**Visit note: hotel group, delivery robot for room service**

The group runs a night desk with one person, who cannot leave it to carry towels, bottles and meals upstairs. It wants a self-driving robot with one closed compartment behind a powered door, and a touch screen. The group buys by framework tender and rolls out across many houses, so we should plan for 2,000 a year. It is a middle-priced product.

**Goods and guests**
- Payload 10 kg. Compartment at least 250 deep, 220 wide and 280 mm high inside.
- Sill between 550 and 700 mm above the floor, for seated guests too.
- The door opens within 3 s, pushes with no more than 50 N, and never reaches outside the robot's footprint.
- Spilt drinks must not reach the electrics.

**Building**
- It shares lifts with guests: at most 550 mm across, 1,100 mm high and 55 kg.
- Lift sills of 10 mm, gaps of 30 mm, ramps of 1:12, carpet and polished stone.
- 1 m/s in a clear corridor. It must notice people, glass walls and stairs.
- 8 hours on a charge at 80 W average.
- The docks are already on the walls: two sprung bars, centred 98 and 123 mm above the floor, 25.5 V, 6 A.

**Rough use**
- A touch of 30 N on the front or back of the base stops it.
- An emergency stop that can be struck without aiming, and survives 250 N.
- People lean on the top with 250 N. Two porters lift it by its body, jerks included.

**Our side**
We build robots, with our own sheet-metal and moulding shops. Our moulds open in one straight line, without side cores, and the line has no welders.

---

**What the building asks of the wheels**

I plan for 47 kg. Piece weights can creep, so the running gear is sized for 50 kg plus 10 kg of goods, about 585 N. A 1:12 ramp then needs 585 / 12 = 49 N, or 2 N m a wheel on 82.5 mm tyres. The lift sill is the hard case. To start from rest with casters against a 12 mm edge, 2 mm more than the brief asks, I estimate 170 N: 170 / 2 × 0.0825 = 7 N m a wheel. So each wheel needs 2 N m for as long as a ramp lasts and 7 N m for moments.

**Round, with the axle through the middle**

A 550 mm square that turns on the spot sweeps 778 mm, too much beside a guest in a lift. A round base sweeps only itself. I take 500 mm across, with two driven wheels 380 mm apart and four 65 mm casters. Over a 30 mm gap a caster sinks 32.5 − √(32.5² − 15²) = 3.7 mm, less than the sill.

Rigid drive wheels lose. With the leading casters on a 10 mm sill the axle rises more than 5 mm and the tyres hang. A trailing arm keeps contact, but a pivot 60 mm up and 100 mm ahead would turn 85 N of thrust into 51 N more or less on the tyre. So each wheel carrier slides upright on two 12 mm hardened rods, with 16 mm of travel each way. Thrust is square to the slide and leaves the tyre load alone. Two springs at 60 N and 36 N of unsprung weight put about 155 N on each tyre.

A 10 mm spring-steel anti-roll bar joins the carriers, so soft springs do not let the body lean. An omni wheel 195 mm before and behind the axle, 1 mm off the floor, catches a push.

**Wheel motors that leave room for the battery**

The pack is 190 mm wide, and only 29 mm remains between each battery guard and wheel carrier. A geared motor along the axle does not fit. Direct-drive hub motors do: 24 V, 150 W, 5 N m rated and 12 N m peak, against the 2 and 7 N m needed. At 1.5 m/s the wheel turns at 18.2 rad/s, so rated torque is 91 W.

Stator, magnets and encoder are bought. The hub and its cover are gravity die-cast A356, with the seats of each bored in one chucking. The C45 axle stands still, and the wheel turns round it on a 6002 and a 6003 bearing. A steel plate squeezes its flat in the 6061 carrier, and the motor lead leaves through its bore.

**A door that stays inside the outline**

A hinged leaf swings at the guest. A leaf that slides down from an opening 270 mm high would end 270 mm below the 622 mm sill, across the place where the stop belongs. So the door is part of a drum of 200 mm radius and turns 98 degrees about the robot's own axis, behind the shell.

The price is compartment width. A plan of 245 × 280 mm is 372 mm across its corners, which just fills the 186 mm radius left inside the door.

A self-locking worm motor gives 1.6 N m at 40 rpm. The 16 to 80 tooth belt makes that 8 N m, or 7.6 after losses. At the inner end of the door's top lip, 96 mm from the axis, that would push with 7.6 / 0.096 = 79 N. So the controller limits the motor's current to 4 N m at the door: 4 / 0.096 = 42 N there, and 4 / 0.2 = 20 N at the upright edge. At 45 degrees a second it opens in 2.2 s. The door's hub runs on two 6804 bearings round a fixed spindle. Acetal glides 1 mm away take a guest's lean.

**Spills**

The moulded bin has a lip 77 mm above its floor. Rubber strips close the slot from bin to door path. A gutter under the door's slot drains through a hose to the floor, past the boards.

**A stop nobody has to aim at**

A bare mushroom button 26 mm across is a small target. I put a window 148 mm wide in front of it, on a yoke in two ball bushings. It is moulded red and the panel round it is painted yellow, as a grey window would not be known for a stop. A push anywhere slides it 8 mm: 0.9 to close the gap, 5 for the switch, and the rest squeezes a rubber pad. The yoke then lands on a 4 mm steel panel, which takes most of a 250 N blow; the pad passes an estimated 90 N to the switch. The window pulls off four magnets to reset the stop. One contact makes the drive brake; the other drops a relay after 1.2 s without software.

**Feeling and seeing**

The whole skirt is the bumper. It floats 3 mm lengthwise on four guides between eight springs, 12 N/mm in all, and trips a switch at 1.5 mm: 18 N plus switch and friction, about 25 N.

A laser scanner looks out of a recess in the far half, over 260 degrees. Two ultrasonic sensors find glass. A depth camera and eight drop sensors find stairs. From 0.25 m/s, with 50 ms of delay and 1.5 m/s² of braking, it stops in 12.5 + 20.8 = 33 mm. The drop sensors lead the wheels by an estimated 48 mm. Faster driving is allowed only forwards, where the camera has seen the floor.

**A frame without welds**

Laser-cut plates are stacked on posts, guide rods and T-slot profile. The bottom plate is 4 mm S235; the deck, recess roof and bin shelf are 4 mm aluminium. Most tapped sheets are as thick as their screws, which saves nuts.

The shells hang on two S235 rails, each with one foot screw straight into an upright. Half the weight, 245 N, acts 17 mm from that screw: 4,165 / 75 mm³ = 56 MPa, and 112 MPa with a jerk of twice the weight.

**Covers for 2,000 a year**

This volume pays for injection moulds, where formed sheet would need every opening trimmed afterwards. Most covers are ABS, 3 mm thick and 4 mm in the tall shells; the door is polycarbonate. Without side cores, the shells and skirts split at the sides, and holes across the draw are drilled afterwards. One mould serves both skirt halves. Large mouldings vary, so covers that are located apart stand about 1.5 mm from each other, and the light ring has radial slots.

**Power and leads**

A bought 22.4 V, 30 Ah pack holds 672 Wh: 672 / 80 = 8.4 hours. It sits low, 90 to 198 mm above the floor. The charging contacts ride on the bumper and give way with it. Motor leads hang in loops that follow the suspension. The upper harness climbs on the left, where the door never goes.

**Building and servicing it**

Wheels, casters and drive go on the bottom plate, then springs and deck, scanner and boards, door drive, bin, screen, door and cap. Shells, battery, bumper and skirts close it. Side strips on magnets hide the shell screws, the scanner is unscrewed from under the deck and lifts out through a hatch once the far skirt and shell are off, and the pack slides out on the door side once the skirt, bumper and retaining strap there are off.

**Check against the brief**

The model does not yet hold the changes called for below; all of them hold up its release.

- **Size and mass:** met as modelled. 500 mm across, 506 with bumper play; 970 mm high of 1,100; 47 kg planned, to be weighed. The wider stance, ballast, brakes, longer buffers and larger pack called for below must keep within 550 mm and 55 kg. Above 50 kg the wheel springs must press harder in proportion, or the tyres slip sooner at a sill.
- **Compartment and payload:** met at 280 × 245 × 320 mm, of 250 × 220 × 280, with the sill at 622 mm. The 10 kg bend a 50 mm strip of the shelf at 98 × 150 / 4 / 133 = 28 MPa of 193. The plate over the bin leaves only about 240 mm above the sill, so a taller stiff box will not go in; bottles and bags are tilted in.
- **Door:** time and footprint met, at 2.2 s of 3 and a 200 mm radius inside the base's 250. The steady push is met by the current limit, with 20 N at the upright edge and 4 / 0.096 = 42 N at the inner end of the top lip, of 50 N; the knock of the moving door and the seals' drag are to be tested.
- **Speed, ramp, dock:** met at 1.5 m/s, 2 N m of 5, contacts at 98 and 123 mm, and a charging circuit for 25.5 V and 6 A, fused at 10 A.
- **Running time:** met by a new pack drained fully, at 8.4 hours; missed once it has lost 5% of its capacity. To last down to 80% the pack must grow to 640 / 0.8 = 800 Wh, or 36 Ah, at about 1.2 kg and some room. Where that room comes from has to be worked out, as guards, deck and leads close the pack in.
- **Sill and gap:** torque is enough, but at a 12 mm edge the casters need a tyre friction of 170 / 310 = 0.55, and the drive wheels themselves √(82.5² − 70.5²) / 70.5 = 0.61. A stop down the ramp at 1.5 m/s² needs (49 + 89) / 310 = 0.45. The leading omni wheel also meets the sill before the casters do, and the drop sensors may take the gap for a stair and halt it. At lift doors it therefore creeps at 0.1 m/s and halts only after 35 mm without floor: 35 + 5 + 3 = 43 mm of the 48. To be tested, on carpet and wet stone too; where the tyres slip, they must get a grippier tread.
- **Bumper:** 25 N, to be tested. It does not feel a touch from the side, and its buffers are meant for knocks of 0.3 m/s. At 1 m/s its brackets would bend, at about 100 / 0.3 = 333 MPa of 235, so it needs longer buffers.
- **Stop, leaning, lifting:** missed for a stop on a ramp, where the robot creeps once drive power is cut, and for a sideways push high up, which tips it too soon. Of 235 MPa the rails bear 112 and the stop's panel 250 × 70 / 395 = 44. The top plate and bin shelf have to be worked out for the lean, as the upper uprights stand outside the shelf's posts. The plastic window, stop switch, cap and shell screws are to be tested, and whether people hit the window without aiming, only 405 to 465 mm up; if not, it must move higher.
- **People, glass, stairs, spills:** to be tested, but missed for a drink spilt on the cap: it runs in through the speaker and microphone holes, which must first get watertight acoustic membranes.
- **Price:** not costed; to be worked out before the tender.

Of the next three weak spots I accept only the last. A push at 900 mm height tips the empty robot at no more than 47 × 9.81 × 195 / 900 = 100 N. Its casters and omni wheels must stand wider, above all on the diagonals, where it tips sooner, and the skirt and drop sensors must move out with them to keep the 48 mm lead. The lift leaves (550 − 506) / 2 = 22 mm for that, so even with ballast up to 55 kg it tips at no more than 55 × 9.81 × 217 / 900 = 130 N; whether that is enough has to be worked out for the diagonals and push-tested. There is no friction brake, so with drive power cut it creeps down a ramp. Each drive wheel must get a spring-applied brake that holds 3 N m without power, against 65 × 9.81 / 12 / 2 × 0.0825 = 2.2 N m at 55 kg plus goods, and that can be released by hand when the pack is flat. It costs some width and current, and where it fits beside the motor has to be worked out. Some sensor plugs on the control board can be swapped without damage, so the final test must work every sensor and the stop.

design.py (build123d, millimetres) builds the pieces and their assembly, and ends with product, the parts list, where each made piece names the folder of its shop programs. Its other words: bodies: what moves as one, the first standing still; joins: how the copies of a body hold; joints: a tree, each at 0 in the pose drawn; holds_by: the pair that keeps a setting, or hand, or load; loose: taken away before the rest moves; stops: copies that meet at the end of a range; couples: gears, screws, belts and cables; followers: pushed along until they touch; rolls: how it runs on the floor; springs: their two ends; cables: drawn only; order: each copy with the way it comes from, and how far; show: about six seconds of the product at work; along: threaded on before the wire is fixed; bends: pressed aside as the other moves; carries: the load of its use; yearly: how many are made in a year; spec: the ratings, loads, sizes and flows of such a product; drives: what moves each axis; tools: tool points with their payload. Part 1 of 4:

FILE: design.py
"""Hotel delivery robot: a round two-wheeled base under a tapered body, with one compartment behind a revolving door.

The door faces -Y, the robot drives toward +Y, and the axle lies along X. A bearing is an angle about Z, from the door toward +X.
Covers and the large plates have their origin on the robot's axis at floor level.
"""
from functools import cache
from math import acos, asin, atan2, cos, degrees, pi, radians, sin, sqrt, tan

from build123d import *


# ---- Skin
WALL = 3
SHELL_WALL = 4  # the melt's way is 760 long
SEAM = 0.5  # half of the gap between two covers that are screwed to the same rail or tab
GAP = 1.5  # between covers that move or are located apart; a large moulding strays by 0.5 to 0.8
LAP, LAP_PLAY, LAP_Z = 2, 0.3, ((332, 432), (785, 870))  # beyond the rails the door shell laps behind the far shell
BOND = 0.1  # adhesive line
BASE_R = 250
SKIRT_Z, SKIRT_LIP_R = 28, 232
SKIRT_ARC = ((239, 34), (BASE_R, 140), (246, 210))
SKIRT_SCREW_Z = (70, 158)
SKIRT_CUP_D = 11
CONTACT_Z, CONTACT_SLOT = (98, 123), (36, 6)
PORT_BEARINGS, PORT_Z, PORT_HOLES = (72, 78, 84), 186, (12.2, 8.2, 8.2)  # the charger's inlet and two service ports
SKIRT_SEAM_Z = 150
SEAM_SCREW_Y = 8
RING_TOP, RING_R = 237, (245.5, 244)
LED_R = 230
RING_SCREWS, RING_SCREW_R = (30, 70, 150, 210, 290, 330), 221
RING_SLOT_L = 4.6  # radial, so the ring stays centred however it shrinks
FLARE_FOOT = (242.5, RING_TOP + GAP)
WAIST_R, WAIST_Z, TAPER = 217.5, 480, 1
SHELL_EDGE_Z, EDGE_SLOPE, SHELL_CORNER_R = 893, 15.5, 35
SHELL_SCREW_Z = (505, 630, 755)
U_CENTRE_Z, U_OUTER, U_INNER = 647, (156, 300), (144, 247)
PANEL_R, SILL_Z = 205, 622
PANEL_SCREWS = ((70, -198, 345), (118, -174, 398))
SHIELD = ((0, 465), (55, 464), (76, 446), (0, 405))  # top, shoulder, tip, chin
SHIELD_FEET, SHIELD_MAGNET, FINGER_NOTCH = ((57, 453), (36, 420)), (8, 3), (18, 7)
PEG_AT, PEG, PEG_HOLE = (24, 419), (7, 4, 3, 5), 7.5  # diameter, bore, and length and taper within the stop yoke
STRIP_Z, STRIP_W, STRIP_T = (410, 775), 36, 1.6
MAGNET, STRIP_MAGNET_Z, STRIP_HOLE = (6, 3), (560, 700), 7.5
RECESS_Z, RECESS_CORNER_R = (260, 302), 20
RECESS_WALL = ((35, 158), (232, 2.5))
PILLARS = ((44, 127), (180, 19))
PILLAR_HOLE = 4.8  # ISO 273 coarse for M4
SONAR_AT, SONAR, SONAR_HOLES = (68, 178), (36, 16, 15), ((12, 0), (-12, 0))  # under the recess's roof, 10 above the scanner's plane
SCANNER_Y, SCANNER_Z = 190, 230
NECKLINE = ((0, 750), (65, 767), (103, 810), (133, 862), (162, 903), (200, 925))
NECK_CORNER_Y, NECK_CORNER_R, NECK_FALL = 92, 90, 20
CAMERA_Z, CAMERA_WINDOW = 849, (122, 44)
CAP_EDGE_Z, CAP_BAND = 877, ((0, 205, -1), (16, 204.5, -1), (80, 195, 0))  # height over the lower edge, radius, and y of the centre, which follows the shells' sloping rim
CAP_CROWN = ((-215, 868), (0, 938), (215, 969))
DISH_FLOOR_Z, DISH_SLOPE = 929, 14.8
NOTCH = ((0, -116), (66, -110), (92, -100), (U_INNER[0], -136))
SCREEN_AT, SCREEN_SLOPE, SCREEN = (0, 75, 961.5), 6, (162, 122)
POD = (198, 160)
MIC_Y, MIC_R, MIC_HOLE = -60, 34, 2
GRILLE_AT, GRILLE_PITCH, GRILLE_COUNT, GRILLE_HOLE = (132, 50), 6, (5, 11), 2.5
SPEAKER_Z, SPEAKER_EARS = 917, 84
CAP_BOSSES, KEYHOLE = ((62, -48, 897), (76, 160, 947)), (10, 5.4, 7)  # eye, slot, slide
INSERT_HOLE = 4.7  # a heat-set insert M4 x 8 is 5 over its knurl
DOOR_R, DOOR_Z, DOOR_LIP_R, DOOR_SHOULDER_R, DOOR_HALF = 200, (510, 892), 96, 32, 52
DOOR_HEM_R, DOOR_SCREWS, DOOR_SCREW_Z, DOOR_HOLE, DOOR_LEDGES = 197, (-42, -14, 14, 42), 528, 3.6, (-49, -7, 7, 49)
DOOR_SWING, DOOR_GAP = 98, 2.5
BIN_W, BIN_BACK, BIN_R, BIN_H, BIN_DRAFT = 245, 140, 186, 320, 1.1
BIN_SCREWS, BIN_WASHER = (190, 170), (9, 4.1, 1)
BIN_SILL_Z, JAMB_SEAL_Y, JAMB_SEAL_L = SILL_Z - 2, -125, 230
GUTTER_R, GUTTER_Z, GUTTER_HALF, GUTTER_WALL = (183.5, 201.7), (480, 500), 47, 2
SPOUT_R, SPOUT_BEARING, SPOUT_L = 195.5, -40, 16

# ---- Frame
SHEET_T, HEAVY_T, PLATE_T, BRIDGE_T = 2, 3, 4, 5  # a tapped sheet is as thick as its screw
FLOOR_Z, FLOOR_R = 36, 226
DECK_Z, DECK_R = 206, 238
MID_Z, MID_R = RECESS_Z[1], 225.5
DOOR_DECK_Z, DOOR_DECK_R = 472, 190
SHELF_Z, TOP_Z, UPPER_R = 536, 864, 185
FLOOR_TOP, DECK_TOP, SHELF_TOP = FLOOR_Z + PLATE_T, DECK_Z + PLATE_T, SHELF_Z + PLATE_T
MID_TOP, DOOR_DECK_TOP, TOP_TOP = MID_Z + PLATE_T, DOOR_DECK_Z + HEAVY_T, TOP_Z + HEAVY_T
POSTS, POST_AF, POST_L = ((176, 104), (140, -108)), 17, DECK_Z - FLOOR_TOP
PROFILE, PROFILE_CORE = 20, 4.2  # 20 x 20 T-slot profile, slot 6
LOWER_UPRIGHTS, UPPER_UPRIGHTS = ((112, 55), (112, -95)), ((146, 70), (146, -70))
ANGLE_HOLE = 12
SKIRT_BRACKET_Y, SKIRT_BRACKET_W, SKIRT_BRACKET_SCREW, TONGUE_W = 206, 60, (22, 171), 16
TAB_W = 28
SCANNER_WAY, HATCH, HATCH_SCREW_X = (54, 54, 4), (84, 60, 6), 35
RAIL_POST, RAIL_SCREWS, RAIL_FOOT_W = (194, -11), ((194, 11), (176, 11), (176, -11)), 38
REAR_WAY, FRONT_WAY, DOCK_WAY, PORT_WAY, DRIVE_WAY, HARNESS, WAY_D = (118, -160), (0, 125), (85, 135), (172, -68), (-80, 72), (-150, -22), 30
DRAIN, HOSE_D = (-172, -122), 10

# ---- Running gear
WHEEL_R, WHEEL_W, TRACK = 82.5, 45, 380
RIM_R, ROTOR_R, COVER_SCREW_R = 70, 62, 66
RIM_Z, ROTOR_SEAT_Z = -18, 12
KEY_BEARINGS, KEY_DEPTH = (30, 210), 1.5
OUTER_BEARING, OUTER_BEARING_Z = (15, 32, 9), 8  # 6002
INNER_BEARING, INNER_BEARING_Z = (17, 35, 10), -23  # 6003
SEAT_FIT = 0.02  # N7 seats for outer rings that turn
SEAL, SEAL_Z = (17, 28, 4), -28
SLIP_FIT = 0.012  # g6 seats: an inner ring that stands still slides on by hand, so no force goes through the balls
AXLE_STEPS = ((14.98, -64, -32), (17 - SLIP_FIT, -32, -13), (22, -13, -5), (20.04, -5, 7.8), (15 - SLIP_FIT, 7.8, 17))  # diameter, from, to
AXLE_BORE, AXLE_FLAT, STATOR_FLAT, AXLE_SLOT = (7, 60), (6.5, -60, -34), 9, (6, -10, 6.5, 1)
ENCODER_RING, ENCODER_Z = (52, 43, 7), -16
SILL_STEP = 12  # the highest that it crosses
WHEEL_TRAVEL = 16  # each way
SLIDE_X, SLIDE_T, SLIDE_ENDS, SLIDE_Z = 143, 30, (-50, 70), (64, 125)  # the wheel carriers
ROD_Y, ROD_WAY, BUSHING, BUSHING_PLAY = 34, 14, (12, 21, 57), 0.2  # LM12LUU
CLAMP_BORE, CLAMP_PLATE, CLAMP_SCREWS, CLAMP_GAP = 15, (25, 38, 10), (14, 26), 0.5
CLAMP_Z = WHEEL_R - AXLE_FLAT[0]
TORSION_D, TORSION_BEND, TORSION_TIP = 10, 20, 57  # 35 N/mm between the wheels
BAR_EYE, BAR_ROOM = (10, 19, 6), (16, 18)  # EGLM-10, and the hole behind it
SADDLE, SADDLE_X, SADDLE_SCREW_Y, SADDLE_PLAY = (32, 10, 12), 115, 11, 0.3
SPRING = dict(wire=2.5, outer=26, active_coils=12, free_length=101)  # 2.5 N/mm, 60 N as fitted: two and 36 N unsprung put 155 N on each tyre
SPRING_SEAT = (2, 8)
STOP_BUFFER, BUMP_SPACER_L = (20, 10), 55
CASTER_AT, CASTER_R, CASTER_H, CASTER_TRAIL, CASTER_HOLES = (80, 155), 32.5, 82, 20, 46
CASTER_ROOM = CASTER_R + CASTER_TRAIL + 3.5
BRIDGE_W, BRIDGE_SCREWS = 64, ((154, 131), (154, 148))
OUTRIGGER_Y, OUTRIGGER_R, OUTRIGGER_W, OUTRIGGER_LIFT = 195, 30, 26, 1
OUTRIGGER_PLATE, OUTRIGGER_HOLES = (62, 34, 3.5), (48, 20)

# ---- Bumper: the skirt floats lengthwise between springs
BUMPER_TRAVEL = 3  # each way to its buffers; a switch trips at half of it
BUMPER_Y = SKIRT_BRACKET_Y + STOP_BUFFER[1] + BUMPER_TRAVEL + BRIDGE_T
BUMPER_PLATE = ((10, 62), (29, 92), (29, 142), (10, 166))
BUMPER_GUIDE, BUMPER_BUFFER, BUMPER_SWITCH = (21, 134), (14, 114), (0, 134)
BUMPER_BUSH, BUMPER_FLANGE, BUMPER_GUIDE_L = (6.2, 8.1), (12, 1), 30
BUMPER_SPRING = dict(wire=0.8, outer=9.5, active_coils=4, free_length=19)  # eight give 12 N/mm
BUMPER_SPRING_L = (BUMPER_GUIDE_L - BRIDGE_T - BUMPER_FLANGE[1]) / 2
PLUNGER_D, PLUNGER_OUT, PLUNGER_STROKE, PLUNGER_CASE_L = 4, 8, 7, 30

# ---- Door drive
SPINDLE_BEARING, HUB_Z, HUB_H, HUB_D, HUB_FLANGE, HUB_SCREW_R = (20, 32, 7), 483, 37, 42, (68, 8), 27.5  # 6804
BELT_PITCH, BELT_W, TEETH, MOTOR_Y = 5, 15, (16, 80), 119.1  # HTD 5M, 100 teeth
SHELF_POST_D, BUFFER_D = 12, 17
BUFFER_BORE = SHELF_POST_D - 0.4
SPACER, SPINDLE_SPACER_L, BEARING_SPACER_L = (23, 20.2), SHELF_Z - HUB_Z - HUB_H - 0.2, HUB_H - 2 * SPINDLE_BEARING[2]
PULLEY_Z = HUB_Z + HUB_FLANGE[1]
CARRIER_Z, ARM_W = PULLEY_Z + BELT_W + 1, 44
MOTOR_HOLES = ((9, 14), (9, -14), (-31, 14), (-31, -14))
SHELF_POST_R, SWITCH_R, SWITCH_Z = 150, 110, CARRIER_Z - 46
STOP_ANGLE = degrees(asin((ARM_W + BUFFER_D) / 2 / SHELF_POST_R))
SHELF_POST_BEARINGS = (-STOP_ANGLE, DOOR_SWING + STOP_ANGLE, 228)
SWITCH_ANGLE = degrees(asin(ARM_W / 2 / SWITCH_R)) - 2  # the arm's edge reaches a sensor 2 degrees before its stop
GLIDE_BEARINGS, GLIDE_D, GLIDE_H = (-25, 25, 75, 125), 16, CARRIER_Z - DOOR_DECK_TOP - 1
REST_BEARINGS, REST_R = (-30, 30, 75), 174

# ---- Electrics
BATTERY, BATTERY_Y, BATTERY_PLAY = (190, 210, 108), -50, 1
BATTERY_BACK, BATTERY_FRONT = (BATTERY_Y + side * (BATTERY[1] / 2 + BATTERY_PLAY) for side in (-1, 1))
BRIDGE_TOP = CASTER_H + BRIDGE_T
BATTERY_Z = BRIDGE_TOP + 3
GUARD_X, GUARD_Y, GUARD_L = BATTERY[0] / 2 + BATTERY_PLAY + HEAVY_T, -38, 116
GUARD_SCREWS = [(GUARD_X + 13, y) for y in (-45, 0, 45)]
PAD, PAD_X, PAD_T, PAD_ROOM = (16, 60, 4), 78, 4, 3.5
RUNNER_T, RUNNER_X, RUNNER_TAIL, RUNNER_LEAD, RUNNER_SCREW_Y = 12, 82, -121, (15, 4), (-75, 45)
RETAINER_W, RETAINER_Y, RETAINER_Z, RETAINER_PITCH = 30, -88, 115, 14
GUARD_TOP = BATTERY_Z + BATTERY[2] + PAD_ROOM + HEAVY_T
LEAD_X, LEAD_Z, CLIP_Y = 104, 138, 8
DRIVE_Y, DRIVE_BODY, DRIVE_HOLES = -45, (130, 97, 31), (140, 60)
DROP_AT, DROP_L = ((46, 213, 72), (195, 95, 32)), 30  # before each caster, and before and behind each tyre
COMPUTER_Y, COMPUTER_HOLES = 20, (90, 130)
ROUTER_Y, ROUTER_HOLES = 40, (100, 40)
SCANNER_HOLES, SCANNER_FEET = 40, (88, 30)  # Hokuyo UST pattern
VENT_R, VENT_HOLES, VENT_SLOTS = 187, 40, (26, 42, 46, 42, 26)
SCREEN_DEPTH, SCREEN_HOLES, SCREEN_FEET, BEZEL_T = 14, (75, 50), (70, 118), 0.5
BEZEL = ((SCREEN[0] + 18, SCREEN[1] + 18, 4), (SCREEN[0] - 4, SCREEN[1] - 4, 1.5))
GASKET, GASKET_T, GASKET_ROOM = (BEZEL[0], (SCREEN[0] + 6, SCREEN[1] + 6, 2)), 1.5, 1
CAMERA_AT, CAMERA_HOLES = (0, 170.5, 873.5), 45  # RealSense D435 pattern
CAMERA_DIP = 35  # its 58 degrees take in the floor from 0.36 m before the skirt
CAMERA_PLUG = (12.4, 6.5, 20)  # the largest overmould of a USB Type-C plug
CONTACT_T, CONTACT_FOOT, CONTACT_SCREW_X, INSULATOR_T, INSULATOR_SCREW_X = 5, 4, 24, 8, 12
SERVICE_Y, SERVICE_SCREWS = -172, ((14, -158), (62, -158))
STOP_AT, BUTTON_AT = (0, 427), (33, 440)
RANGER = (36, 36, 3)  # its flange
STOP_H, STOP_STROKE, YOKE_TRAVEL, YOKE_GUIDE = 21, 5, 8, (58, 432)
STOP_PAD, GUIDE_WASHER = (12, 8), (12, 6.2, 3)
YOKE = ((66, 400), (66, 460), (45, 460), (45, 428), (15, 428), (15, 412))
LINEAR_BEARING, LINEAR_FLANGE, LINEAR_HOLES, LINEAR_SINK = (6, 12, 35), (18, 28, 5), ((0, 10), (0, -10)), (6, 3.3)  # LMH6L
YOKE_SPRING = dict(wire=0.5, outer=8, active_coils=3, free_length=16)  # 2 N each as fitted
BOARD_T, BOARD_LIFT, BOARD_CORNER_R = 1.6, 10, 3
POWER_BOARD, POWER_AT, POWER_POSTS = (170, 76), (0, -163, DECK_TOP + BOARD_LIFT), ((-15, 33), (15, -33))  # two more posts take the push on its plugs
CONTROL_BOARD, CONTROL_AT = (160, 90), (0, -45, MID_TOP + BOARD_LIFT)
POWER_PLUGS = dict(battery=(44, -22), drive=(-62, -22), dock=(77, -1), charger=(77, 19), computer=(-58, 32), control=(-28, 32), stop=(-4, 32), switch=(12, 32),
                   sense=(74, -16), relay=(-76, 14))
CONTROL_PLUGS = dict(supply=(-34, -37), drive=(-17, -37), computer=(0, -37), ranger=(16, -37), release=(33, -37), motor=(-28, 37), shut=(-5, 37), open=(12, 37),
                     fan=(30, 37), left=(-50, -5), right=(50, 12), ring=(50, -12), stop=(50, -26), battery=(-72, -24), sense=(72, -24),
                     drop1=(72, 24), drop2=(72, 3), drop3=(-72, 24), drop4=(-72, 3), drop5=(57, 37), drop6=(72, -10.5), drop7=(-60, 37), drop8=(-72, -10.5),
                     far=(43, 37), near=(50, -37), relay=(-58, -37))

CLEAR = {3: 3.4, 4: 4.5, 5: 5.5, 6: 6.6}  # ISO 273 clearance holes
PITCH = {3: 0.5, 4: 0.7, 5: 0.8, 6: 1}
SINK = {3: 6.8, 4: 9.3}  # countersinks for ISO 10642
PILOT = 2.3  # for 2.9 thread-forming screws


# ---------------------------------------------------------------- Shared geometry
def both(*points):
    """Each point and its mirror image across the centre plane."""
    return [(side * p[0], *p[1:]) for p in points for side in ((1, -1) if p[0] else (1,))]


def mirrored(*half):
    """A closed outline from its right half."""
    return [*half, *((-x, y) for x, y in reversed(half) if x)]


def grid(dx, dy, at=(0, 0)):
    return [(at[0] + i * dx / 2, at[1] + j * dy / 2) for i in (1, -1) for j in (1, -1)]


def polar(r, bearing):
    return r * sin(radians(bearing)), -r * cos(radians(bearing))


def sloped(z, angle, y=0):
    """A plane that rises toward the far side."""
    return Plane((0, y, z), (1, 0, 0), (0, -sin(radians(angle)), cos(radians(angle))))


def radial(r, bearing, z):
    """A plane that faces outward at that bearing."""
    return Plane((*polar(r, bearing), z), (*polar(1, bearing + 90), 0), (*polar(1, bearing), 0))


def facing(x, y, z):
    """A plane that faces the door side."""
    return Plane((x, y, z), (1, 0, 0), (0, -1, 0))


def wedge(half):
    """The corners of a triangle that takes in so many degrees each side of the door's middle."""
    return (0, 0), polar(400, -half), polar(400, half)


def corner(sketch, *points):
    return [sketch.vertices().sort_by_distance((*p, 0))[0] for p in points]


def shell_r(z):
    """Outer radius of the shells: a cone above the waist and a tangent flare below."""
    if z >= WAIST_Z:
        return WAIST_R - (z - WAIST_Z) * tan(radians(TAPER))
    nr, nz = cos(radians(TAPER)), sin(radians(TAPER))
    dr, dz = FLARE_FOOT[0] - WAIST_R, FLARE_FOOT[1] - WAIST_Z
    flare = (dr * dr + dz * dz) / (2 * (dr * nr + dz * nz))
    return WAIST_R + flare * nr - sqrt(flare**2 - (z - WAIST_Z - flare * nz) ** 2)


def skirt_r(z):
    arc = Edge.make_three_point_arc(*SKIRT_ARC)
    return arc.arc_center.X + sqrt(arc.radius**2 - (z - arc.arc_center.Y) ** 2)


def cone(plane, d, length, draft=1.0):
    """A boss or core pin that narrows along the plane's normal."""
    return Solid.make_cone(d / 2, d / 2 - length * tan(radians(draft)), length, plane)


def sunk_holes(planes, d, depth=8):
    with Locations(*planes):
        CounterSinkHole(CLEAR[d] / 2, SINK[d] / 2, depth, 90)


SCREEN_PLANE = sloped(SCREEN_AT[2], SCREEN_SLOPE, SCREEN_AT[1])
CAP_EDGE = sloped(CAP_EDGE_Z, EDGE_SLOPE)


@cache
def hull(inset=0):
    """The solid of revolution that the shells are cut from."""
    top = 960
    with BuildPart() as part:
        with BuildSketch(Plane.XZ):
            with BuildLine():
                flare = ThreePointArc(*[(shell_r(z) - inset, z) for z in (FLARE_FOOT[1], 360, WAIST_Z)])
                Polyline(flare @ 1, (shell_r(top) - inset, top), (0, top), (0, FLARE_FOOT[1]), flare @ 0)
            make_face()
        revolve()
    return part.part


@cache
def barrel(inset=0):
    """The solid of revolution that the skirts are cut from; it turns in at the bottom."""
    (r0, z0), (r1, z1), (r2, z2) = SKIRT_ARC
    heel = (r0 - 0.88 * inset, z0 + 0.6 * inset)
    toe = (SKIRT_LIP_R - 7, SKIRT_Z - 4 + 1.2 * inset)
    with BuildPart() as part:
        with BuildSketch(Plane.XZ) as profile:
            with BuildLine():
                side = ThreePointArc(heel, (r1 - inset, z1), (r2 - inset, z2 - GAP))
                Polyline(side @ 1, (0, z2 - GAP), (0, toe[1]), toe, heel)
            make_face()
            fillet(corner(profile, heel), 14 - inset)
        revolve()
    return part.part


def u_outline(half_width, depth, top=1000):
    with BuildSketch(Plane.XZ) as sketch:
        with BuildLine():
            EllipticalCenterArc((0, U_CENTRE_Z), half_width, depth, start_angle=180, arc_size=180)
            Polyline((half_width, U_CENTRE_Z), (half_width, top), (-half_width, top), (-half_width, U_CENTRE_Z))
        make_face()
    return sketch.sketch


def shield_outline(grow=0):
    top, shoulder, tip, chin = SHIELD
    with BuildSketch(Plane.XZ) as sketch:
        with BuildLine():
            ThreePointArc(shoulder, top, both(shoulder)[1])
            ThreePointArc(tip, chin, both(tip)[1])
            for ends in zip(both(shoulder), both(tip)):
                Line(*ends)
        make_face()
        fillet(corner(sketch, *both(shoulder)), 20)
        fillet(corner(sketch, *both(tip)), 6)
        if grow:
            offset(amount=grow)
    return sketch.sketch


def neck_outline(lap=0):
    half = [(x + lap * min(x / 100, 1), z - lap * max(1 - x / 200, 0.4)) for x, z in NECKLINE]
    with BuildSketch(Plane.XZ) as sketch:
        with BuildLine():
            line = Spline(*[(-x, z) for x, z in half[:0:-1]], *half)
            Polyline(line @ 1, (half[-1][0], 1000), (-half[-1][0], 1000), line @ 0)
        make_face()
    return sketch.sketch


def camera_outline(grow=0):
    with BuildSketch(facing(0, 0, CAMERA_Z)) as sketch:
        RectangleRounded(CAMERA_WINDOW[0] + 2 * grow, CAMERA_WINDOW[1] + 2 * grow, 6 + grow)
    return sketch.sketch


def seam_planes(side, heights, radius, lean=0):
    """Seats of the screws along both seams of a half cover; side is the sign of its y."""
    return [Plane((s * sqrt(radius(z) ** 2 - SEAM_SCREW_Y**2), side * SEAM_SCREW_Y, z), (0, s, 0), (s * cos(radians(lean)), 0, sin(radians(lean))))
            for z in heights for s in (1, -1)]


def skirt_seats(side):
    return seam_planes(side, [SKIRT_SEAM_Z], skirt_r)


def shell_seats(side, heights=SHELL_SCREW_Z):
    return seam_planes(side, heights, shell_r, TAPER)


def rail_face(z):
    """How far out a seam rail's flat face lies when its edges touch the shells."""
    return WAIST_R - SHELL_WALL - TAB_W**2 / 8 / shell_r(STRIP_Z[1]) - (z - WAIST_Z) * tan(radians(TAPER))


STRIP_SEATS = [Plane((x, -rail_face(z), z), (1, 0, 0), (0, -cos(radians(TAPER)), sin(radians(TAPER)))) for z in STRIP_MAGNET_Z for x in (SEAM_SCREW_Y, -SEAM_SCREW_Y)]
PORT_SEATS = [radial(skirt_r(PORT_Z), b, PORT_Z).location * Rot(-4.4, 0, 0) for b in PORT_BEARINGS]
DOOR_SEATS = [radial(DOOR_HEM_R, b, DOOR_SCREW_Z) for b in DOOR_SCREWS]
SPEAKER_BOSSES = [(*p, SPEAKER_Z) for p in grid(2 * GRILLE_AT[0], SPEAKER_EARS, (0, GRILLE_AT[1]))]
YOKE_FACE = facing(0, SERVICE_Y - YOKE_TRAVEL - BRIDGE_T, 0)
SPOUT = polar(SPOUT_R, SPOUT_BEARING)
WALL_BEARING = 180 - degrees(atan2(RECESS_WALL[0][1] - RECESS_WALL[1][1], RECESS_WALL[1][0] - RECESS_WALL[0][0]))


# ---------------------------------------------------------------- Skin
@cache
def skirt_moulding():
    """Both skirt halves come from this one moulding."""
    with BuildPart() as part:
        add(barrel())
        add(barrel(WALL), mode=Mode.SUBTRACT)
        Cylinder(SKIRT_LIP_R, 100, mode=Mode.SUBTRACT)
        split(bisect_by=Plane.XZ.offset(SEAM))
        for z in SKIRT_SCREW_Z:
            seat = facing(0, -BUMPER_Y, z)
            add(cone(seat, SKIRT_CUP_D + 3, 30, -1) & barrel(WALL / 2))
            add(cone(seat.offset(WALL), SKIRT_CUP_D - 1, 30, -1), mode=Mode.SUBTRACT)
            add(cone(seat, CLEAR[3], WALL, -1), mode=Mode.SUBTRACT)
        with BuildSketch(Plane.XZ.offset(BASE_R - 10)):
            with Locations(*[(0, z) for z in CONTACT_Z]):
                SlotOverall(*CONTACT_SLOT)
        extrude(amount=15, mode=Mode.SUBTRACT)
    return part.part


@cache
def make_far_skirt():
    with BuildPart() as part:
        add(skirt_moulding())
        sunk_holes(skirt_seats(-1), 3)
    return part.part


def make_door_skirt():
    with BuildPart() as part:
        add(make_far_skirt())
        for seat, d in zip(PORT_SEATS, PORT_HOLES):
            with Locations(seat):
                Hole(d / 2, 8)
    return part.part


def make_light_ring():
    """An opal channel, open upward, for the LED strip; its lugs are screwed to the deck."""
    foot, top, floor = RING_R[0], RING_R[1], DECK_TOP + WALL
    with BuildPart() as part:
        with BuildSketch(Plane.XZ):
            Polygon((LED_R - 2.3, DECK_TOP), (foot, DECK_TOP), (top, RING_TOP), (top - 2.2, RING_TOP), (top - 2.5, floor), (LED_R, floor), (LED_R - 0.2, floor + 16),
                    (LED_R - 2, floor + 16), align=None)
        revolve()
        with BuildSketch(Plane.XY.offset(DECK_TOP)):
            with Locations(*[Location(polar(RING_SCREW_R + 1, b), b) for b in RING_SCREWS]):
                RectangleRounded(16, 15, 2)
        extrude(amount=WALL, taper=1)
        with BuildSketch(Plane.XY.offset(DECK_TOP)):
            with Locations(*[Location(polar(RING_SCREW_R, b), b) for b in RING_SCREWS]):
                SlotOverall(RING_SLOT_L, CLEAR[3], rotation=90)
        extrude(amount=WALL, taper=-1, mode=Mode.SUBTRACT)
    return part.part


def recess_outline(back=0):
    """All that lies before the recess's V-shaped wall, which opens 260 degrees round the scanner."""
    (x0, y0), (x1, y1) = RECESS_WALL
    with BuildSketch() as sketch:
        Polygon(*mirrored((x0, y0), (2 * x1 - x0, 2 * y1 - y0), (2 * x1 - x0, 300)), align=None)
        fillet(corner(sketch, *both((x0, y0))), 30)
        if back:
            offset(amount=back, kind=Kind.INTERSECTION)
    return sketch.sketch


def tray_dome(inset=0):
    r, z = FLARE_FOOT
    edge = (shell_r(RECESS_Z[0]) - inset, RECESS_Z[0] - inset)
    with BuildPart() as part:
        with BuildSketch(Plane.XZ) as profile:
            Polygon((0, z), (r - inset, z), (r - inset, z + 2.5), edge, (0, edge[1]), align=None)
            fillet(corner(profile, edge), 12 - inset)
        revolve()
    return part.part


def make_scanner_tray():
    floor, roof = RECESS_Z
    base = Plane.XY.offset(floor - WALL)
    with BuildPart() as wall:
        extrude(base * recess_outline(3), roof - floor + WALL, taper=0.6)
        extrude(base * recess_outline(-0.3), roof - floor + WALL, taper=-0.6, mode=Mode.SUBTRACT)
        add(hull(SHELL_WALL + GAP), mode=Mode.INTERSECT)
    with BuildPart() as part:
        add(tray_dome())
        add(tray_dome(WALL), mode=Mode.SUBTRACT)
        with BuildSketch():
            add(recess_outline(3))
            with Locations(*both(*PILLARS)):
                Circle(23)
            with Locations((0, SCANNER_Y)):
                RectangleRounded(*SCANNER_WAY, mode=Mode.SUBTRACT)
        extrude(amount=roof, mode=Mode.INTERSECT)
        add(wall.part)
        split(bisect_by=Plane.XZ.offset(-SEAM), keep=Keep.BOTTOM)
        for x, y in both(*PILLARS):
            up, down = Plane((x, y, floor - WALL)), Plane((x, y, floor - WALL), z_dir=(0, 0, -1))
            for way, length in ((up, roof - floor + WALL), (down, floor - WALL - DECK_TOP)):
                add(cone(way, 14, length, 0.6))
                add(cone(way.offset(WALL / 2), 8.5, length, -0.6), mode=Mode.SUBTRACT)
                add(cone(way, PILLAR_HOLE, WALL, -1), mode=Mode.SUBTRACT)  # this web centres the pillar on its screw
    return part.part


def hoop_ribs(heights):
    """Stiffening ribs round the inside of a shell."""
    with BuildPart() as part:
        with BuildSketch(Plane.XZ):
            for z in heights:
                root = shell_r(z) - WALL / 2
                Polygon((root, z - 1.3), (root, z + 1.3), (root - 7, z + 0.6), (root - 7, z - 0.6), align=None)
        revolve()
    return part.part


def lap_zone():
    """The stretches of both seams where the shells lap."""
    with BuildPart() as part:
        with BuildSketch(Plane.YZ):
            for low, high in LAP_Z:
                with Locations((-SEAM, (low + high) / 2)):
                    Rectangle(LAP + 3 * SEAM, high - low + 2 * GAP, align=(Align.MIN, Align.CENTER))
        extrude(amount=300, both=True)
    return part.part


@cache
def door_shell_moulding():
    front = -sqrt(shell_r(800) ** 2 - U_OUTER[0] ** 2) - 1
    edge = [(y, SHELL_EDGE_Z + y * tan(radians(EDGE_SLOPE))) for y in (-SEAM, front)]
    tongues = [p for low, high in LAP_Z for p in ((-SEAM, low), (LAP, low + 1), (LAP, high - 1), (-SEAM, high))]
    with BuildPart() as part:
        add(hull())
        add(hull(SHELL_WALL), mode=Mode.SUBTRACT)
        add(hoop_ribs((255, 312)))
        extrude(u_outline(*U_OUTER), 300, mode=Mode.SUBTRACT)
        with BuildSketch(Plane.YZ) as side:
            Polygon((-300, 0), (-SEAM, 0), *tongues, *edge, (front, 800), (-300, 800), align=None)
            fillet(corner(side, edge[1]), SHELL_CORNER_R)
        extrude(amount=300, both=True, mode=Mode.INTERSECT)
        add(lap_zone() - hull(SHELL_WALL / 2 + LAP_PLAY), mode=Mode.SUBTRACT)
        for at in both(*PANEL_SCREWS):
            add(cone(facing(*at), 6.4, 30, -1) & hull(WALL / 2))
            add(cone(facing(*at), PILOT, 14, 0.5) & hull(SHELL_WALL + 0.2), mode=Mode.SUBTRACT)
    return part.part


def make_door_shell():
    with BuildPart() as part:
        add(door_shell_moulding())
        sunk_holes(shell_seats(-1), 3)
        with Locations(*shell_seats(-1, STRIP_MAGNET_Z)):
            Hole(STRIP_HOLE / 2, 8)
    return part.part


@cache
def far_shell_moulding():
    roof, horn = RECESS_Z[1] + SEAM, RECESS_Z[1] - RECESS_CORNER_R
    edge = [(y, SHELL_EDGE_Z + y * tan(radians(EDGE_SLOPE))) for y in (NECK_CORNER_Y, SEAM)]
    brow = edge[0][1] - (300 - NECK_CORNER_Y) * tan(radians(NECK_FALL))
    with BuildPart() as part:
        add(hull())
        add(hull(SHELL_WALL), mode=Mode.SUBTRACT)
        add(hoop_ribs((325, 440)))
        with BuildSketch(Plane.YZ) as side:  # a horn at each seam rounds the recess's end, and the rim blends into the neckline
            Polygon((SEAM, horn), (WALL, horn), (WALL, roof), (300, roof), (300, brow), *edge, align=None)
            fillet(corner(side, (WALL, roof)), RECESS_CORNER_R)
            fillet(corner(side, edge[0]), NECK_CORNER_R)
        extrude(amount=300, both=True, mode=Mode.INTERSECT)
        add(lap_zone() & hull(SHELL_WALL / 2), mode=Mode.SUBTRACT)
        extrude(neck_outline(), -300, mode=Mode.SUBTRACT)
    return part.part


def make_far_shell():
    with BuildPart() as part:
        add(far_shell_moulding())
        sunk_holes(shell_seats(1), 3)
        with Locations(*shell_seats(1, STRIP_MAGNET_Z)):
            Hole(STRIP_HOLE / 2, 8)
    return part.part


def make_side_strip():
    """Covers the shells' seam and its screws. Four pegs with magnets reach through to the steel rail, so it pulls off for service"""
    with BuildPart() as part:
        with BuildSketch(facing(0, -190, sum(STRIP_Z) / 2)):
            SlotOverall(STRIP_Z[1] - STRIP_Z[0], STRIP_W, rotation=90)
        extrude(amount=50)
        add(hull(-BOND - STRIP_T), mode=Mode.INTERSECT)
        add(hull(-BOND), mode=Mode.SUBTRACT)
        for seat in STRIP_SEATS:
            add(cone(seat.offset(MAGNET[1]), MAGNET[0], 2.2, -3))
            add(cone(seat.offset(MAGNET[1]), 4.2, 1.4, 3), mode=Mode.SUBTRACT)
    return part.part


def border_stations():
    """Pairs of (x, z) on the outer and the inner edge of the U border, from one tip round to the other."""
    (a, b), (c, d) = (U_OUTER[0] - 1.5 * BOND, U_OUTER[1] - 3 * BOND), U_INNER
    turns = [radians(7.5 * k) for k in range(13)]
    half = [((a * sin(t), U_CENTRE_Z - b * cos(t)), (c * sin(t), U_CENTRE_Z - d * cos(t))) for t in turns]
    half += [((a, z), (c, z)) for z in range(U_CENTRE_Z + 40, 860, 40)]
    return [((-p[0], p[1]), (-q[0], q[1])) for p, q in half[:0:-1]] + half


def on_door_side(x, z, r):
    return x, -sqrt(r * r - x * x), z


def make_u_border():
    """The bevel from the shell's opening down to the U panel; its arms are the door's jambs."""
    sections = [Face(Wire.make_polygon([on_door_side(*out, shell_r(out[1])), on_door_side(*out, shell_r(out[1]) - WALL),
                                        on_door_side(*within, PANEL_R + BOND), on_door_side(*within, PANEL_R + 2.6)])) for out, within in border_stations()]
    with BuildPart() as part:
        loft(sections)
        split(bisect_by=CAP_EDGE.offset(-GAP), keep=Keep.BOTTOM)
    return part.part


def make_u_panel():
    edge = U_INNER[0] + 8
    with BuildPart() as part:
        with BuildSketch():
            Circle(PANEL_R)
            Circle(PANEL_R - WALL, mode=Mode.SUBTRACT)
        extrude(amount=SILL_Z)
        with BuildSketch(Plane.XZ) as outline:
            Polygon(*mirrored((82, 328), (edge, 405), (edge, 700)), align=None)
            fillet(outline.vertices(), 20)
        extrude(amount=300, mode=Mode.INTERSECT)
        extrude(shield_outline(1.5), 300, mode=Mode.SUBTRACT)
        for at in both(*PANEL_SCREWS):
            inward = Plane(at, z_dir=(0, 1, 0))
            add(cone(inward, 11, 25, -1) - Solid.make_cylinder(PANEL_R - WALL / 2, SILL_Z))
            add(cone(inward.offset(2), 7, 25, -1), mode=Mode.SUBTRACT)
            add(cone(inward, 3.2, 2, -1), mode=Mode.SUBTRACT)
    return part.part


def make_shield_window():
    """The face of the emergency stop: a push anywhere on it slides it in on its yoke, and a rubber pad strikes the mushroom.

    Two pegs locate it on the yoke, and four magnets hold it there. It is pulled off by the notch in its chin to reset the stop or reach the other two buttons
    """
    (notch_r, notch_depth), (magnet_d, magnet_t), (peg_d, peg_bore, peg_l, peg_taper) = FINGER_NOTCH, SHIELD_MAGNET, PEG
    into_wall, up_to_wall = Solid.make_cylinder(PANEL_R - 1, SILL_Z), Solid.make_cylinder(PANEL_R - WALL + 0.1, SILL_Z)
    with BuildPart() as part:
        with BuildSketch():
            Circle(PANEL_R + 0.5)
            Circle(PANEL_R - WALL, mode=Mode.SUBTRACT)
        extrude(amount=SILL_Z)
        extrude(shield_outline(), 300, mode=Mode.INTERSECT)
        add(cone(facing(0, 5 - PANEL_R, SHIELD[3][1] + notch_depth - notch_r), 2 * notch_r, 10, -1), mode=Mode.SUBTRACT)
        for foot in map(Plane, on(YOKE_FACE, both(*SHIELD_FEET))):
            add(cone(foot, magnet_d + 2.6, 40, -0.5) & into_wall)
            add(cone(foot, magnet_d - 0.4, 40, 0.5) & up_to_wall, mode=Mode.SUBTRACT)
            add(cone(foot, magnet_d + 0.15, magnet_t, 0.5), mode=Mode.SUBTRACT)
        for peg in map(Plane, on(YOKE_FACE, both(PEG_AT))):
            add(cone(peg, peg_d, 40, -0.5) & into_wall)
            add(cone(-peg, peg_d, peg_l, peg_taper))
            add(cone(peg.offset(-peg_l), peg_bore, 40, 0.5) & up_to_wall, mode=Mode.SUBTRACT)
    return part.part


def gutter_form(inset=0):
    floor, top = GUTTER_Z
    with BuildPart() as part:
        with BuildSketch(Plane.XY.offset(floor + inset)) as plan:
            Circle(GUTTER_R[1] - inset)
            Circle(GUTTER_R[0] + inset, mode=Mode.SUBTRACT)
            Polygon(*wedge(GUTTER_HALF - degrees(inset / SPOUT_R)), align=None, mode=Mode.INTERSECT)
            fillet(plan.vertices(), 4 - inset)
        extrude(amount=top - floor - inset, taper=-0.6)
    return part.part


def make_drip_gutter():
    """Bonded inside the U panel under the door's slot. What is spilt at the sill leaves by a hose to the floor"""
    spout = Plane((*SPOUT, GUTTER_Z[0]), z_dir=(0, 0, -1))
    with BuildPart() as part:
        add(gutter_form())
        add(gutter_form(GUTTER_WALL), mode=Mode.SUBTRACT)
        add(cone(spout, HOSE_D - 2, SPOUT_L, 0.6))
        add(cone(spout.offset(-GUTTER_WALL), HOSE_D - 5, SPOUT_L + GUTTER_WALL, 0.6), mode=Mode.SUBTRACT)
    return part.part


def make_face_panel():
    with BuildPart() as part:
        extrude(Pos(0, 70, 0) * neck_outline(14), -200)
        add(hull(SHELL_WALL + BOND), mode=Mode.INTERSECT)
        add(hull(SHELL_WALL + WALL), mode=Mode.SUBTRACT)
        split(bisect_by=CAP_EDGE.offset(-GAP), keep=Keep.BOTTOM)
        extrude(camera_outline(), -300, mode=Mode.SUBTRACT)
    return part.part


def make_camera_window():
    """Bonded behind the face panel's opening."""
    with BuildPart() as part:
        extrude(camera_outline(5), -300)
        add(hull(SHELL_WALL + WALL + BOND), mode=Mode.INTERSECT)
        add(hull(SHELL_WALL + WALL + BOND + 1.5), mode=Mode.SUBTRACT)
    return part.part


def cap_band(inset=0):
    """The cap's side: round in plan, on sloping sections."""
    with BuildPart() as part:
        for rise, r, y in CAP_BAND:
            with BuildSketch(sloped(CAP_EDGE_Z + rise, EDGE_SLOPE)):
                with Locations((0, y)):
                    Ellipse(r - inset, (r - inset) / cos(radians(EDGE_SLOPE)))
        loft(ruled=True)
    return part.part


@cache
def cap_form(inset=0):
    """The cap as a solid: a crowned top with a shallow dish, from which the screen's pod rises."""
    dish = ((0, -150), (42, -135), (58, -92), (88, -62), (128, -56), (148, -10), (142, 50), (105, 112), (0, 150))
    with BuildPart() as part:
        add(cap_band(inset))
        with BuildSketch(Plane.YZ):
            with BuildLine():
                crown = ThreePointArc(*[(y, z - inset) for y, z in CAP_CROWN])
                Polyline(crown @ 1, (CAP_CROWN[2][0], 1100), (CAP_CROWN[0][0], 1100), crown @ 0)
            make_face()
        extrude(amount=300, both=True, mode=Mode.SUBTRACT)
        fillet(part.faces().filter_by(GeomType.CYLINDER).sort_by(SortBy.AREA)[-1].edges(), 5 - inset)
        floor = sloped(DISH_FLOOR_Z, DISH_SLOPE).offset(-inset)
        for rise, spread in ((0, 1), (1, 1.06), (4, 1.12), (9, 1.18), (16, 1.24)):
            with BuildSketch(floor.offset(rise)):
                with BuildLine():
                    Spline(*[(x * spread, y * spread) for x, y in mirrored(*dish)], periodic=True)
                make_face()
                split(bisect_by=Plane.YZ)
        half = loft(mode=Mode.PRIVATE)
        add([half, half.mirror(Plane.YZ)], mode=Mode.SUBTRACT)
        for drop, spread in ((0, 0), (10, 6), (20, 14), (28, 26), (34, 42)):
            with BuildSketch(SCREEN_PLANE.offset(-drop - inset)):
                grow = spread - 0.5 * inset
                with Locations((0, -0.4 * spread)):
                    RectangleRounded(POD[0] + 2 * grow, POD[1] + 2 * grow - 0.8 * spread, 8 + grow)
        loft()
    return part.part


def notch_outline(z, grow=0):
    tongue, root, peak, jamb = NOTCH
    with BuildSketch(Plane.XY.offset(z)) as sketch:
        with BuildLine():
            ThreePointArc(both(root)[1], tongue, root)
            Polyline(*mirrored(root, peak, jamb, (jamb[0], -260)))
        make_face()
        fillet(corner(sketch, *both(root, jamb)), 25)
        fillet(corner(sketch, *both(peak)), 14)
        if grow:
            offset(amount=grow, kind=Kind.INTERSECTION)
    return sketch.sketch


@cache
def make_top_cap():
    """An apron hangs from the edge of the door's notch and closes the gap over the door's lip."""
    with BuildPart() as apron:
        extrude(notch_outline(DOOR_Z[1] - 17, 2), 60, dir=(0, 0, 1), taper=-0.6)
        add(door_drum(-DOOR_GAP), mode=Mode.SUBTRACT)
    bosses = [cone(Plane(at), d, 45, -0.5) for d, places in ((10, both(*CAP_BOSSES)), (6.4, SPEAKER_BOSSES)) for at in places]
    with BuildPart() as part:
        add(cap_form())
        add(cap_form(WALL) - [apron.part, *bosses], mode=Mode.SUBTRACT)
        extrude(notch_outline(925), 110, dir=(0, 0, -1), taper=-0.6, mode=Mode.SUBTRACT)
        with BuildSketch(SCREEN_PLANE.offset(-WALL - 1)):
            RectangleRounded(SCREEN[0] + 3, SCREEN[1] + 3, 2)
        extrude(amount=WALL + 2, taper=-8, mode=Mode.SUBTRACT)
        for at in both(*CAP_BOSSES):
            add(cone(Plane(at), INSERT_HOLE, 14, 0.5), mode=Mode.SUBTRACT)
        for at in SPEAKER_BOSSES:
            add(cone(Plane(at), PILOT, 9, 0.5), mode=Mode.SUBTRACT)
        with BuildSketch(Plane.XY.offset(DOOR_Z[1])):  # seven microphone holes, and a speaker grille each side of the pod
            with Locations((0, MIC_Y)):
                Circle(MIC_HOLE / 2)
                with PolarLocations(MIC_R, 6, 30):
                    Circle(MIC_HOLE / 2)
            with Locations(*both(GRILLE_AT)):
                with GridLocations(GRILLE_PITCH, GRILLE_PITCH, *GRILLE_COUNT):
                    Circle(GRILLE_HOLE / 2)
        extrude(amount=100, mode=Mode.SUBTRACT)
    return part.part


def door_drum(inset=0):
    """The solid of revolution that the door is cut from; its hem steps in behind the U panel to clear the screw heads."""
    foot, top = DOOR_Z
    hem = DOOR_HEM_R - inset
    shoulder = (DOOR_R - inset, top - 8 - inset)
    with BuildPart() as part:
        with BuildSketch(Plane.XZ) as profile:
            Polygon((0, foot), (hem, foot), (hem, foot + 28), (DOOR_R - inset, foot + 48), shoulder, (DOOR_LIP_R - 13, top + 1 - inset), (0, top + 1 - inset), align=None)
            fillet(corner(profile, shoulder), DOOR_SHOULDER_R - inset)
        revolve()
    return part.part


@cache
def door_moulding():
    with BuildPart() as part:
        add(door_drum())
        add(door_drum(WALL), mode=Mode.SUBTRACT)
        with BuildSketch():
            Polygon(*wedge(DOOR_HALF), align=None)
            Circle(DOOR_LIP_R, mode=Mode.SUBTRACT)
        extrude(amount=1000, mode=Mode.INTERSECT)
    return part.part


def make_door():
    with BuildPart() as part:
        add(door_moulding())
        with Locations(*DOOR_SEATS):
            Hole(DOOR_HOLE / 2, 8)
    return part.part


def bin_form(grow=0):
    """The compartment, widening upward: flat at the sides and back, round behind the door."""
    floor = SHELF_TOP + WALL - grow
    with BuildPart() as part:
        with BuildSketch(Plane.XY.offset(floor)) as plan:
            Circle(BIN_R + grow)
            with Locations((0, BIN_BACK + grow)):
                Rectangle(BIN_W + 2 * grow, 400, align=(Align.CENTER, Align.MAX), mode=Mode.INTERSECT)
                Rectangle(BIN_W + 2 * grow, 100, align=(Align.CENTER, Align.MAX))
            fillet(plan.vertices(), 14 + grow)
        extrude(amount=BIN_H + grow, taper=-BIN_DRAFT)
        fillet(part.faces().sort_by(Axis.Z)[0].edges(), 8 + grow)
    return part.part


def make_bin():
    """The front is cut down to the sill, which leaves a spill lip."""
    sill, top = BIN_SILL_Z, SHELF_TOP + WALL + BIN_H
    with BuildPart() as part:
        add(bin_form(WALL))
        add(bin_form(), mode=Mode.SUBTRACT)
        with BuildSketch(Plane.YZ) as mouth:
            Polygon((-250, sill), (-132, sill), (-124, top + 10), (-250, top + 10), align=None)
            fillet(corner(mouth, (-132, sill)), 12)
        extrude(amount=200, both=True, mode=Mode.SUBTRACT)
        with Locations(*[(x, y, SHELF_TOP + WALL) for x, y in grid(*BIN_SCREWS)]):
            Hole(CLEAR[4] / 2, WALL)
    return part.part

# ---------------------------------------------------------------- Frame
def bent_section(plane, t, *points):
    """The section of a sheet t thick along that centre line, bent with an inside radius of t."""
    line = [Vector(p) for p in points]
    ways = [(b - a).normalized() for a, b in zip(line, line[1:])]
    turns = list(zip([ways[0], *ways], [*ways, ways[-1]]))
    mitres = [Vector(-(a + b).Y, (a + b).X) * (t / 2 / (1 + a.dot(b))) for a, b in turns]
    left, right = ([tuple(p + m * side)[:2] for p, m in zip(line, mitres)] for side in (1, -1))
    with BuildSketch(plane) as sketch:
        Polygon(*right, *left[::-1], align=None)
        for k, (a, b) in enumerate(turns[1:-1], 1):
            inside, outside = (left, right) if a.cross(b).Z > 0 else (right, left)
            fillet(corner(sketch, inside[k]), t)
            fillet(corner(sketch, outside[k]), 2 * t)
    return sketch.sketch


def hat_section(t, crown, top, foot, span):
    """A top hat across X: its inner half width, the height of its upper face and of its soles, its half span."""
    half = [(span, foot + t / 2), (crown + t / 2, foot + t / 2), (crown + t / 2, top - t / 2)]
    return bent_section(Plane.XZ, t, *mirrored(*half))


def holes(plane, d, points, depth=PLATE_T):
    with Locations(*[plane.location * Pos(*p) for p in points]):
        Hole(d / 2, depth)


def tapped(plane, d, length):
    """A blind tapped hole, drilled three pitches past its thread."""
    core, deep = (d - PITCH[d]) / 2, length + 3 * PITCH[d]
    with BuildPart() as hole:
        with BuildSketch(Plane.XZ):
            Polygon((0, 0), (0, -deep - 0.6 * core), (core, -deep), (core, -length), (d / 2, -length), (d / 2, 0), align=None)
        revolve()
    add(plane * hole.part, mode=Mode.SUBTRACT)


def level(z):
    return Plane.XY.offset(z)


def under(z):
    return Plane((0, 0, z), (1, 0, 0), (0, 0, -1))


DECK_WAYS = both(REAR_WAY) + [FRONT_WAY, DOCK_WAY, PORT_WAY, DRIVE_WAY]
RODS, SLIDES = grid(2 * SLIDE_X, 2 * ROD_Y), both((SLIDE_X, 0))
SPRING_Z = (SLIDE_Z[1] + SPRING_SEAT[0], DECK_Z - SPRING_SEAT[0])
TORSION_Y, TORSION_Z = CASTER_AT[1], BRIDGE_TOP + SADDLE[1]
SADDLE_SCREWS = grid(2 * SADDLE_X, 2 * SADDLE_SCREW_Y, (0, TORSION_Y))
OUTRIGGER_SCREWS = grid(*OUTRIGGER_HOLES, (0, OUTRIGGER_Y))
UPRIGHTS = both(*LOWER_UPRIGHTS, RAIL_POST)
SONAR_SCREWS = both(*[(SONAR_AT[0] + x, SONAR_AT[1] + y) for x, y in SONAR_HOLES])
GUARD_FEET = both(*[(x, y + GUARD_Y) for x, y in GUARD_SCREWS])
DROP_SENSORS = [(*p, z) for x, y, z in DROP_AT for p in grid(2 * x, 2 * y)]
CASTERS = grid(2 * CASTER_AT[0], 2 * CASTER_AT[1])
CASTER_SCREWS = [p for at in both(CASTER_AT) for p in grid(CASTER_HOLES, CASTER_HOLES, at)]
SHELF_POSTS = [polar(SHELF_POST_R, b) for b in SHELF_POST_BEARINGS]
DOOR_SWITCHES = [polar(SWITCH_R, b) for b in (-SWITCH_ANGLE, DOOR_SWING + SWITCH_ANGLE)]
GLIDES = [polar(DOOR_LIP_R - GLIDE_D / 2 - 1, b) for b in GLIDE_BEARINGS]
RESTS = [polar(REST_R, b) for b in REST_BEARINGS]
KEY_SEATS = [radial(RIM_R, b, 0) for b in KEY_BEARINGS]
RUNNER_SCREWS = both(*[(RUNNER_X, y) for y in RUNNER_SCREW_Y])
LINEAR_SCREWS = both(*[(YOKE_GUIDE[0] + x, YOKE_GUIDE[1] + z) for x, z in LINEAR_HOLES])
SCANNER_SCREWS = grid(SCANNER_HOLES, SCANNER_HOLES, (0, SCANNER_Y))
COMPUTER_SCREWS = grid(*COMPUTER_HOLES, (0, COMPUTER_Y))
HUB_SCREWS = [polar(HUB_SCREW_R, 45 + 90 * k) for k in range(4)]
COVER_SCREWS = [polar(COVER_SCREW_R, 60 * k) for k in range(6)]
ANGLES = [Location((x, y - side * PROFILE / 2, MID_TOP), (0, 0, 90 + 90 * side)) for x, y in both(*LOWER_UPRIGHTS) for side in [1 if y > 0 else -1]]
VENTS = [Location((*polar(VENT_R, side * WALL_BEARING), MID_TOP), (0, 0, side * WALL_BEARING)) for side in (1, -1)]
SCREEN_BACK = SCREEN_PLANE.offset(-WALL - GASKET_ROOM - BEZEL_T - SCREEN_DEPTH)
SCREEN_FOOT_SCREWS = grid(*SCREEN_FEET, (0, SCREEN_BACK.origin.Y))
BRACKET_FACE = Plane((0, SKIRT_BRACKET_Y, 0), (-1, 0, 0), (0, 1, 0))
CONTACT_FACE = Plane((0, BUMPER_Y, sum(CONTACT_Z) / 2), (1, 0, 0), (0, 1, 0))
CAMERA_BACK = Plane(CAMERA_AT, (1, 0, 0), (0, cos(radians(CAMERA_DIP)), -sin(radians(CAMERA_DIP))))


def board_holes(size, at=(0, 0)):
    return grid(size[0] - 10, size[1] - 10, at) + [(at[0] + x, at[1] + y) for x, y in POWER_POSTS if size == POWER_BOARD]


def make_bottom_plate():
    top = level(FLOOR_TOP)
    with BuildPart() as part:
        with BuildSketch(level(FLOOR_Z)) as outline:
            Circle(FLOOR_R)
            with Locations(*both((TRACK / 2 + 20, 0))):
                Rectangle(100, 2 * WHEEL_R + 3, mode=Mode.SUBTRACT)
            with Locations(*[Location(at, degrees(atan2(at[1], at[0]))) for at in CASTERS]):
                Circle(CASTER_ROOM, mode=Mode.SUBTRACT)
                Rectangle(100, 70, align=(Align.MIN, Align.CENTER), mode=Mode.SUBTRACT)
            with Locations((0, FLOOR_R), (0, -FLOOR_R)):
                Rectangle(2 * CASTER_AT[0], 2 * (FLOOR_R - CASTER_AT[1]), mode=Mode.SUBTRACT)
            fillet(outline.vertices(), 2)
        extrude(amount=PLATE_T)
        holes(top, HOSE_D + 0.5, [DRAIN])
        holes(top, 8, [p[:2] for p in DROP_SENSORS[4:]])
        holes(top, CLEAR[6], both(*POSTS) + RODS)
        holes(top, 6, SLIDES)
        holes(top, CLEAR[4], RUNNER_SCREWS)
        holes(top, 4, [(x, side * y) for x, y in both(*BRIDGE_SCREWS) for side in (1, -1)] + GUARD_FEET)
        holes(top, 3, grid(*DRIVE_HOLES, (0, DRIVE_Y)))
    return part.part


def make_deck():
    top = level(DECK_TOP)
    with BuildPart() as part:
        with BuildSketch(level(DECK_Z)):
            Circle(DECK_R)
            with GridLocations(0, 2 * DECK_R, 1, 2):
                Rectangle(TONGUE_W + 0.5, 2 * (DECK_R - SKIRT_BRACKET_Y + BRIDGE_T), mode=Mode.SUBTRACT)
        extrude(amount=PLATE_T)
        holes(top, CLEAR[6], both(*POSTS) + RODS + SLIDES)
        holes(top, CLEAR[5], UPRIGHTS)
        holes(top, WAY_D, DECK_WAYS)
        holes(top, 7, SCANNER_SCREWS)  # for the driver
        holes(top, 4, both(*PILLARS))
        holes(top, 3, [polar(RING_SCREW_R, b) for b in RING_SCREWS] + board_holes(POWER_BOARD, POWER_AT))
        holes(top, 3, COMPUTER_SCREWS + grid(*SCANNER_FEET, (0, SCANNER_Y)))
    return part.part


def make_post():
    with BuildPart() as part:
        with BuildSketch():
            RegularPolygon(POST_AF / 2, 6, major_radius=False)
        extrude(amount=POST_L)
        for end in (under(0), level(POST_L)):
            tapped(end, 6, 14)
    return part.part


def make_caster_bridge():
    """Carries two casters, and on its tongue an outrigger and a skirt bracket."""
    crown, edge = CASTER_AT[0] + CASTER_ROOM, CASTER_AT[1] + BRIDGE_W / 2
    with BuildPart() as part:
        extrude(Pos(0, CASTER_AT[1], 0) * hat_section(BRIDGE_T, crown, BRIDGE_TOP, FLOOR_TOP, crown + 26), BRIDGE_W / 2, both=True)
        with BuildSketch():
            Polygon((crown - 22, edge), (crown - 7, CASTER_AT[1]), (200, CASTER_AT[1]), (200, 200), (crown - 22, 200), align=None)
            mirror(about=Plane.YZ)
        extrude(amount=100, dir=(0, 0, 1), mode=Mode.SUBTRACT)
        with BuildSketch(level(CASTER_H)) as tongue:
            Polygon(*mirrored((OUTRIGGER_PLATE[0] / 2 + 10, edge), (OUTRIGGER_PLATE[0] / 2, OUTRIGGER_Y + OUTRIGGER_PLATE[1] / 2)), align=None)
            fillet(tongue.vertices().group_by(Axis.Y)[-1], 3)
        extrude(amount=BRIDGE_T)
        holes(level(FLOOR_TOP), CLEAR[4], both(*BRIDGE_SCREWS), BRIDGE_T)
        holes(level(BRIDGE_TOP), 5, CASTER_SCREWS + OUTRIGGER_SCREWS, BRIDGE_T)
        holes(level(BRIDGE_TOP), 4, SADDLE_SCREWS, BRIDGE_T)
        holes(level(BRIDGE_TOP), CLEAR[5], both(SKIRT_BRACKET_SCREW), BRIDGE_T)
    return part.part


def make_battery_guard():
    """One on each side of the pack; its top flange holds the pack down through a foam pad faced with slip film."""
    web, foot, top = GUARD_X - HEAVY_T / 2, FLOOR_TOP + HEAVY_T / 2, GUARD_TOP - HEAVY_T / 2
    with BuildPart() as part:
        extrude(bent_section(Plane.XZ, HEAVY_T, (web + 24, foot), (web, foot), (web, top), (web - 35, top)), GUARD_L / 2, both=True)
        holes(level(foot), CLEAR[4], GUARD_SCREWS)
        holes(Plane.YZ.offset(web), 3, grid(2 * (GUARD_Y - RETAINER_Y), RETAINER_PITCH, (0, RETAINER_Z)))
    return part.part


def make_battery_runner():
    """The pack slides from the caster bridge up the ramps of two of these, over the servo drive, and stops at their noses."""
    (ramp, drop), nose = RUNNER_LEAD, BATTERY_FRONT + 10
    with BuildPart() as part:
        with BuildSketch():
            Polygon((RUNNER_TAIL + 26, FLOOR_TOP), (nose, FLOOR_TOP), (nose, BATTERY_Z + 15), (BATTERY_FRONT, BATTERY_Z + 15), (BATTERY_FRONT, BATTERY_Z),
                    (RUNNER_TAIL + ramp, BATTERY_Z), (RUNNER_TAIL, BATTERY_Z - drop), (RUNNER_TAIL, BATTERY_Z - 16), align=None)
        extrude(amount=RUNNER_T)
        for y in RUNNER_SCREW_Y:
            tapped(facing(y, FLOOR_TOP, RUNNER_T / 2), 4, 14)
    return part.part


def make_battery_retainer():
    """A strap round the pack's back, screwed to the guards from each side."""
    leg, reach = GUARD_X + HEAVY_T / 2, RETAINER_Y - BATTERY_BACK + HEAVY_T
    with BuildPart() as part:
        extrude(bent_section(Plane.XZ, HEAVY_T, *mirrored((leg, reach + 8), (leg, HEAVY_T / 2))), RETAINER_W / 2, both=True)
        for x in (leg, -leg):
            holes(Plane.YZ.offset(x), CLEAR[3], both((RETAINER_PITCH / 2, reach)))
    return part.part


def soft_sheet(t, outline, window=None):
    with BuildPart() as part:
        with BuildSketch():
            RectangleRounded(*outline)
            if window:
                RectangleRounded(*window, mode=Mode.SUBTRACT)
        extrude(amount=t)
    return part.part


def make_battery_pad():
    return soft_sheet(PAD_T, PAD)
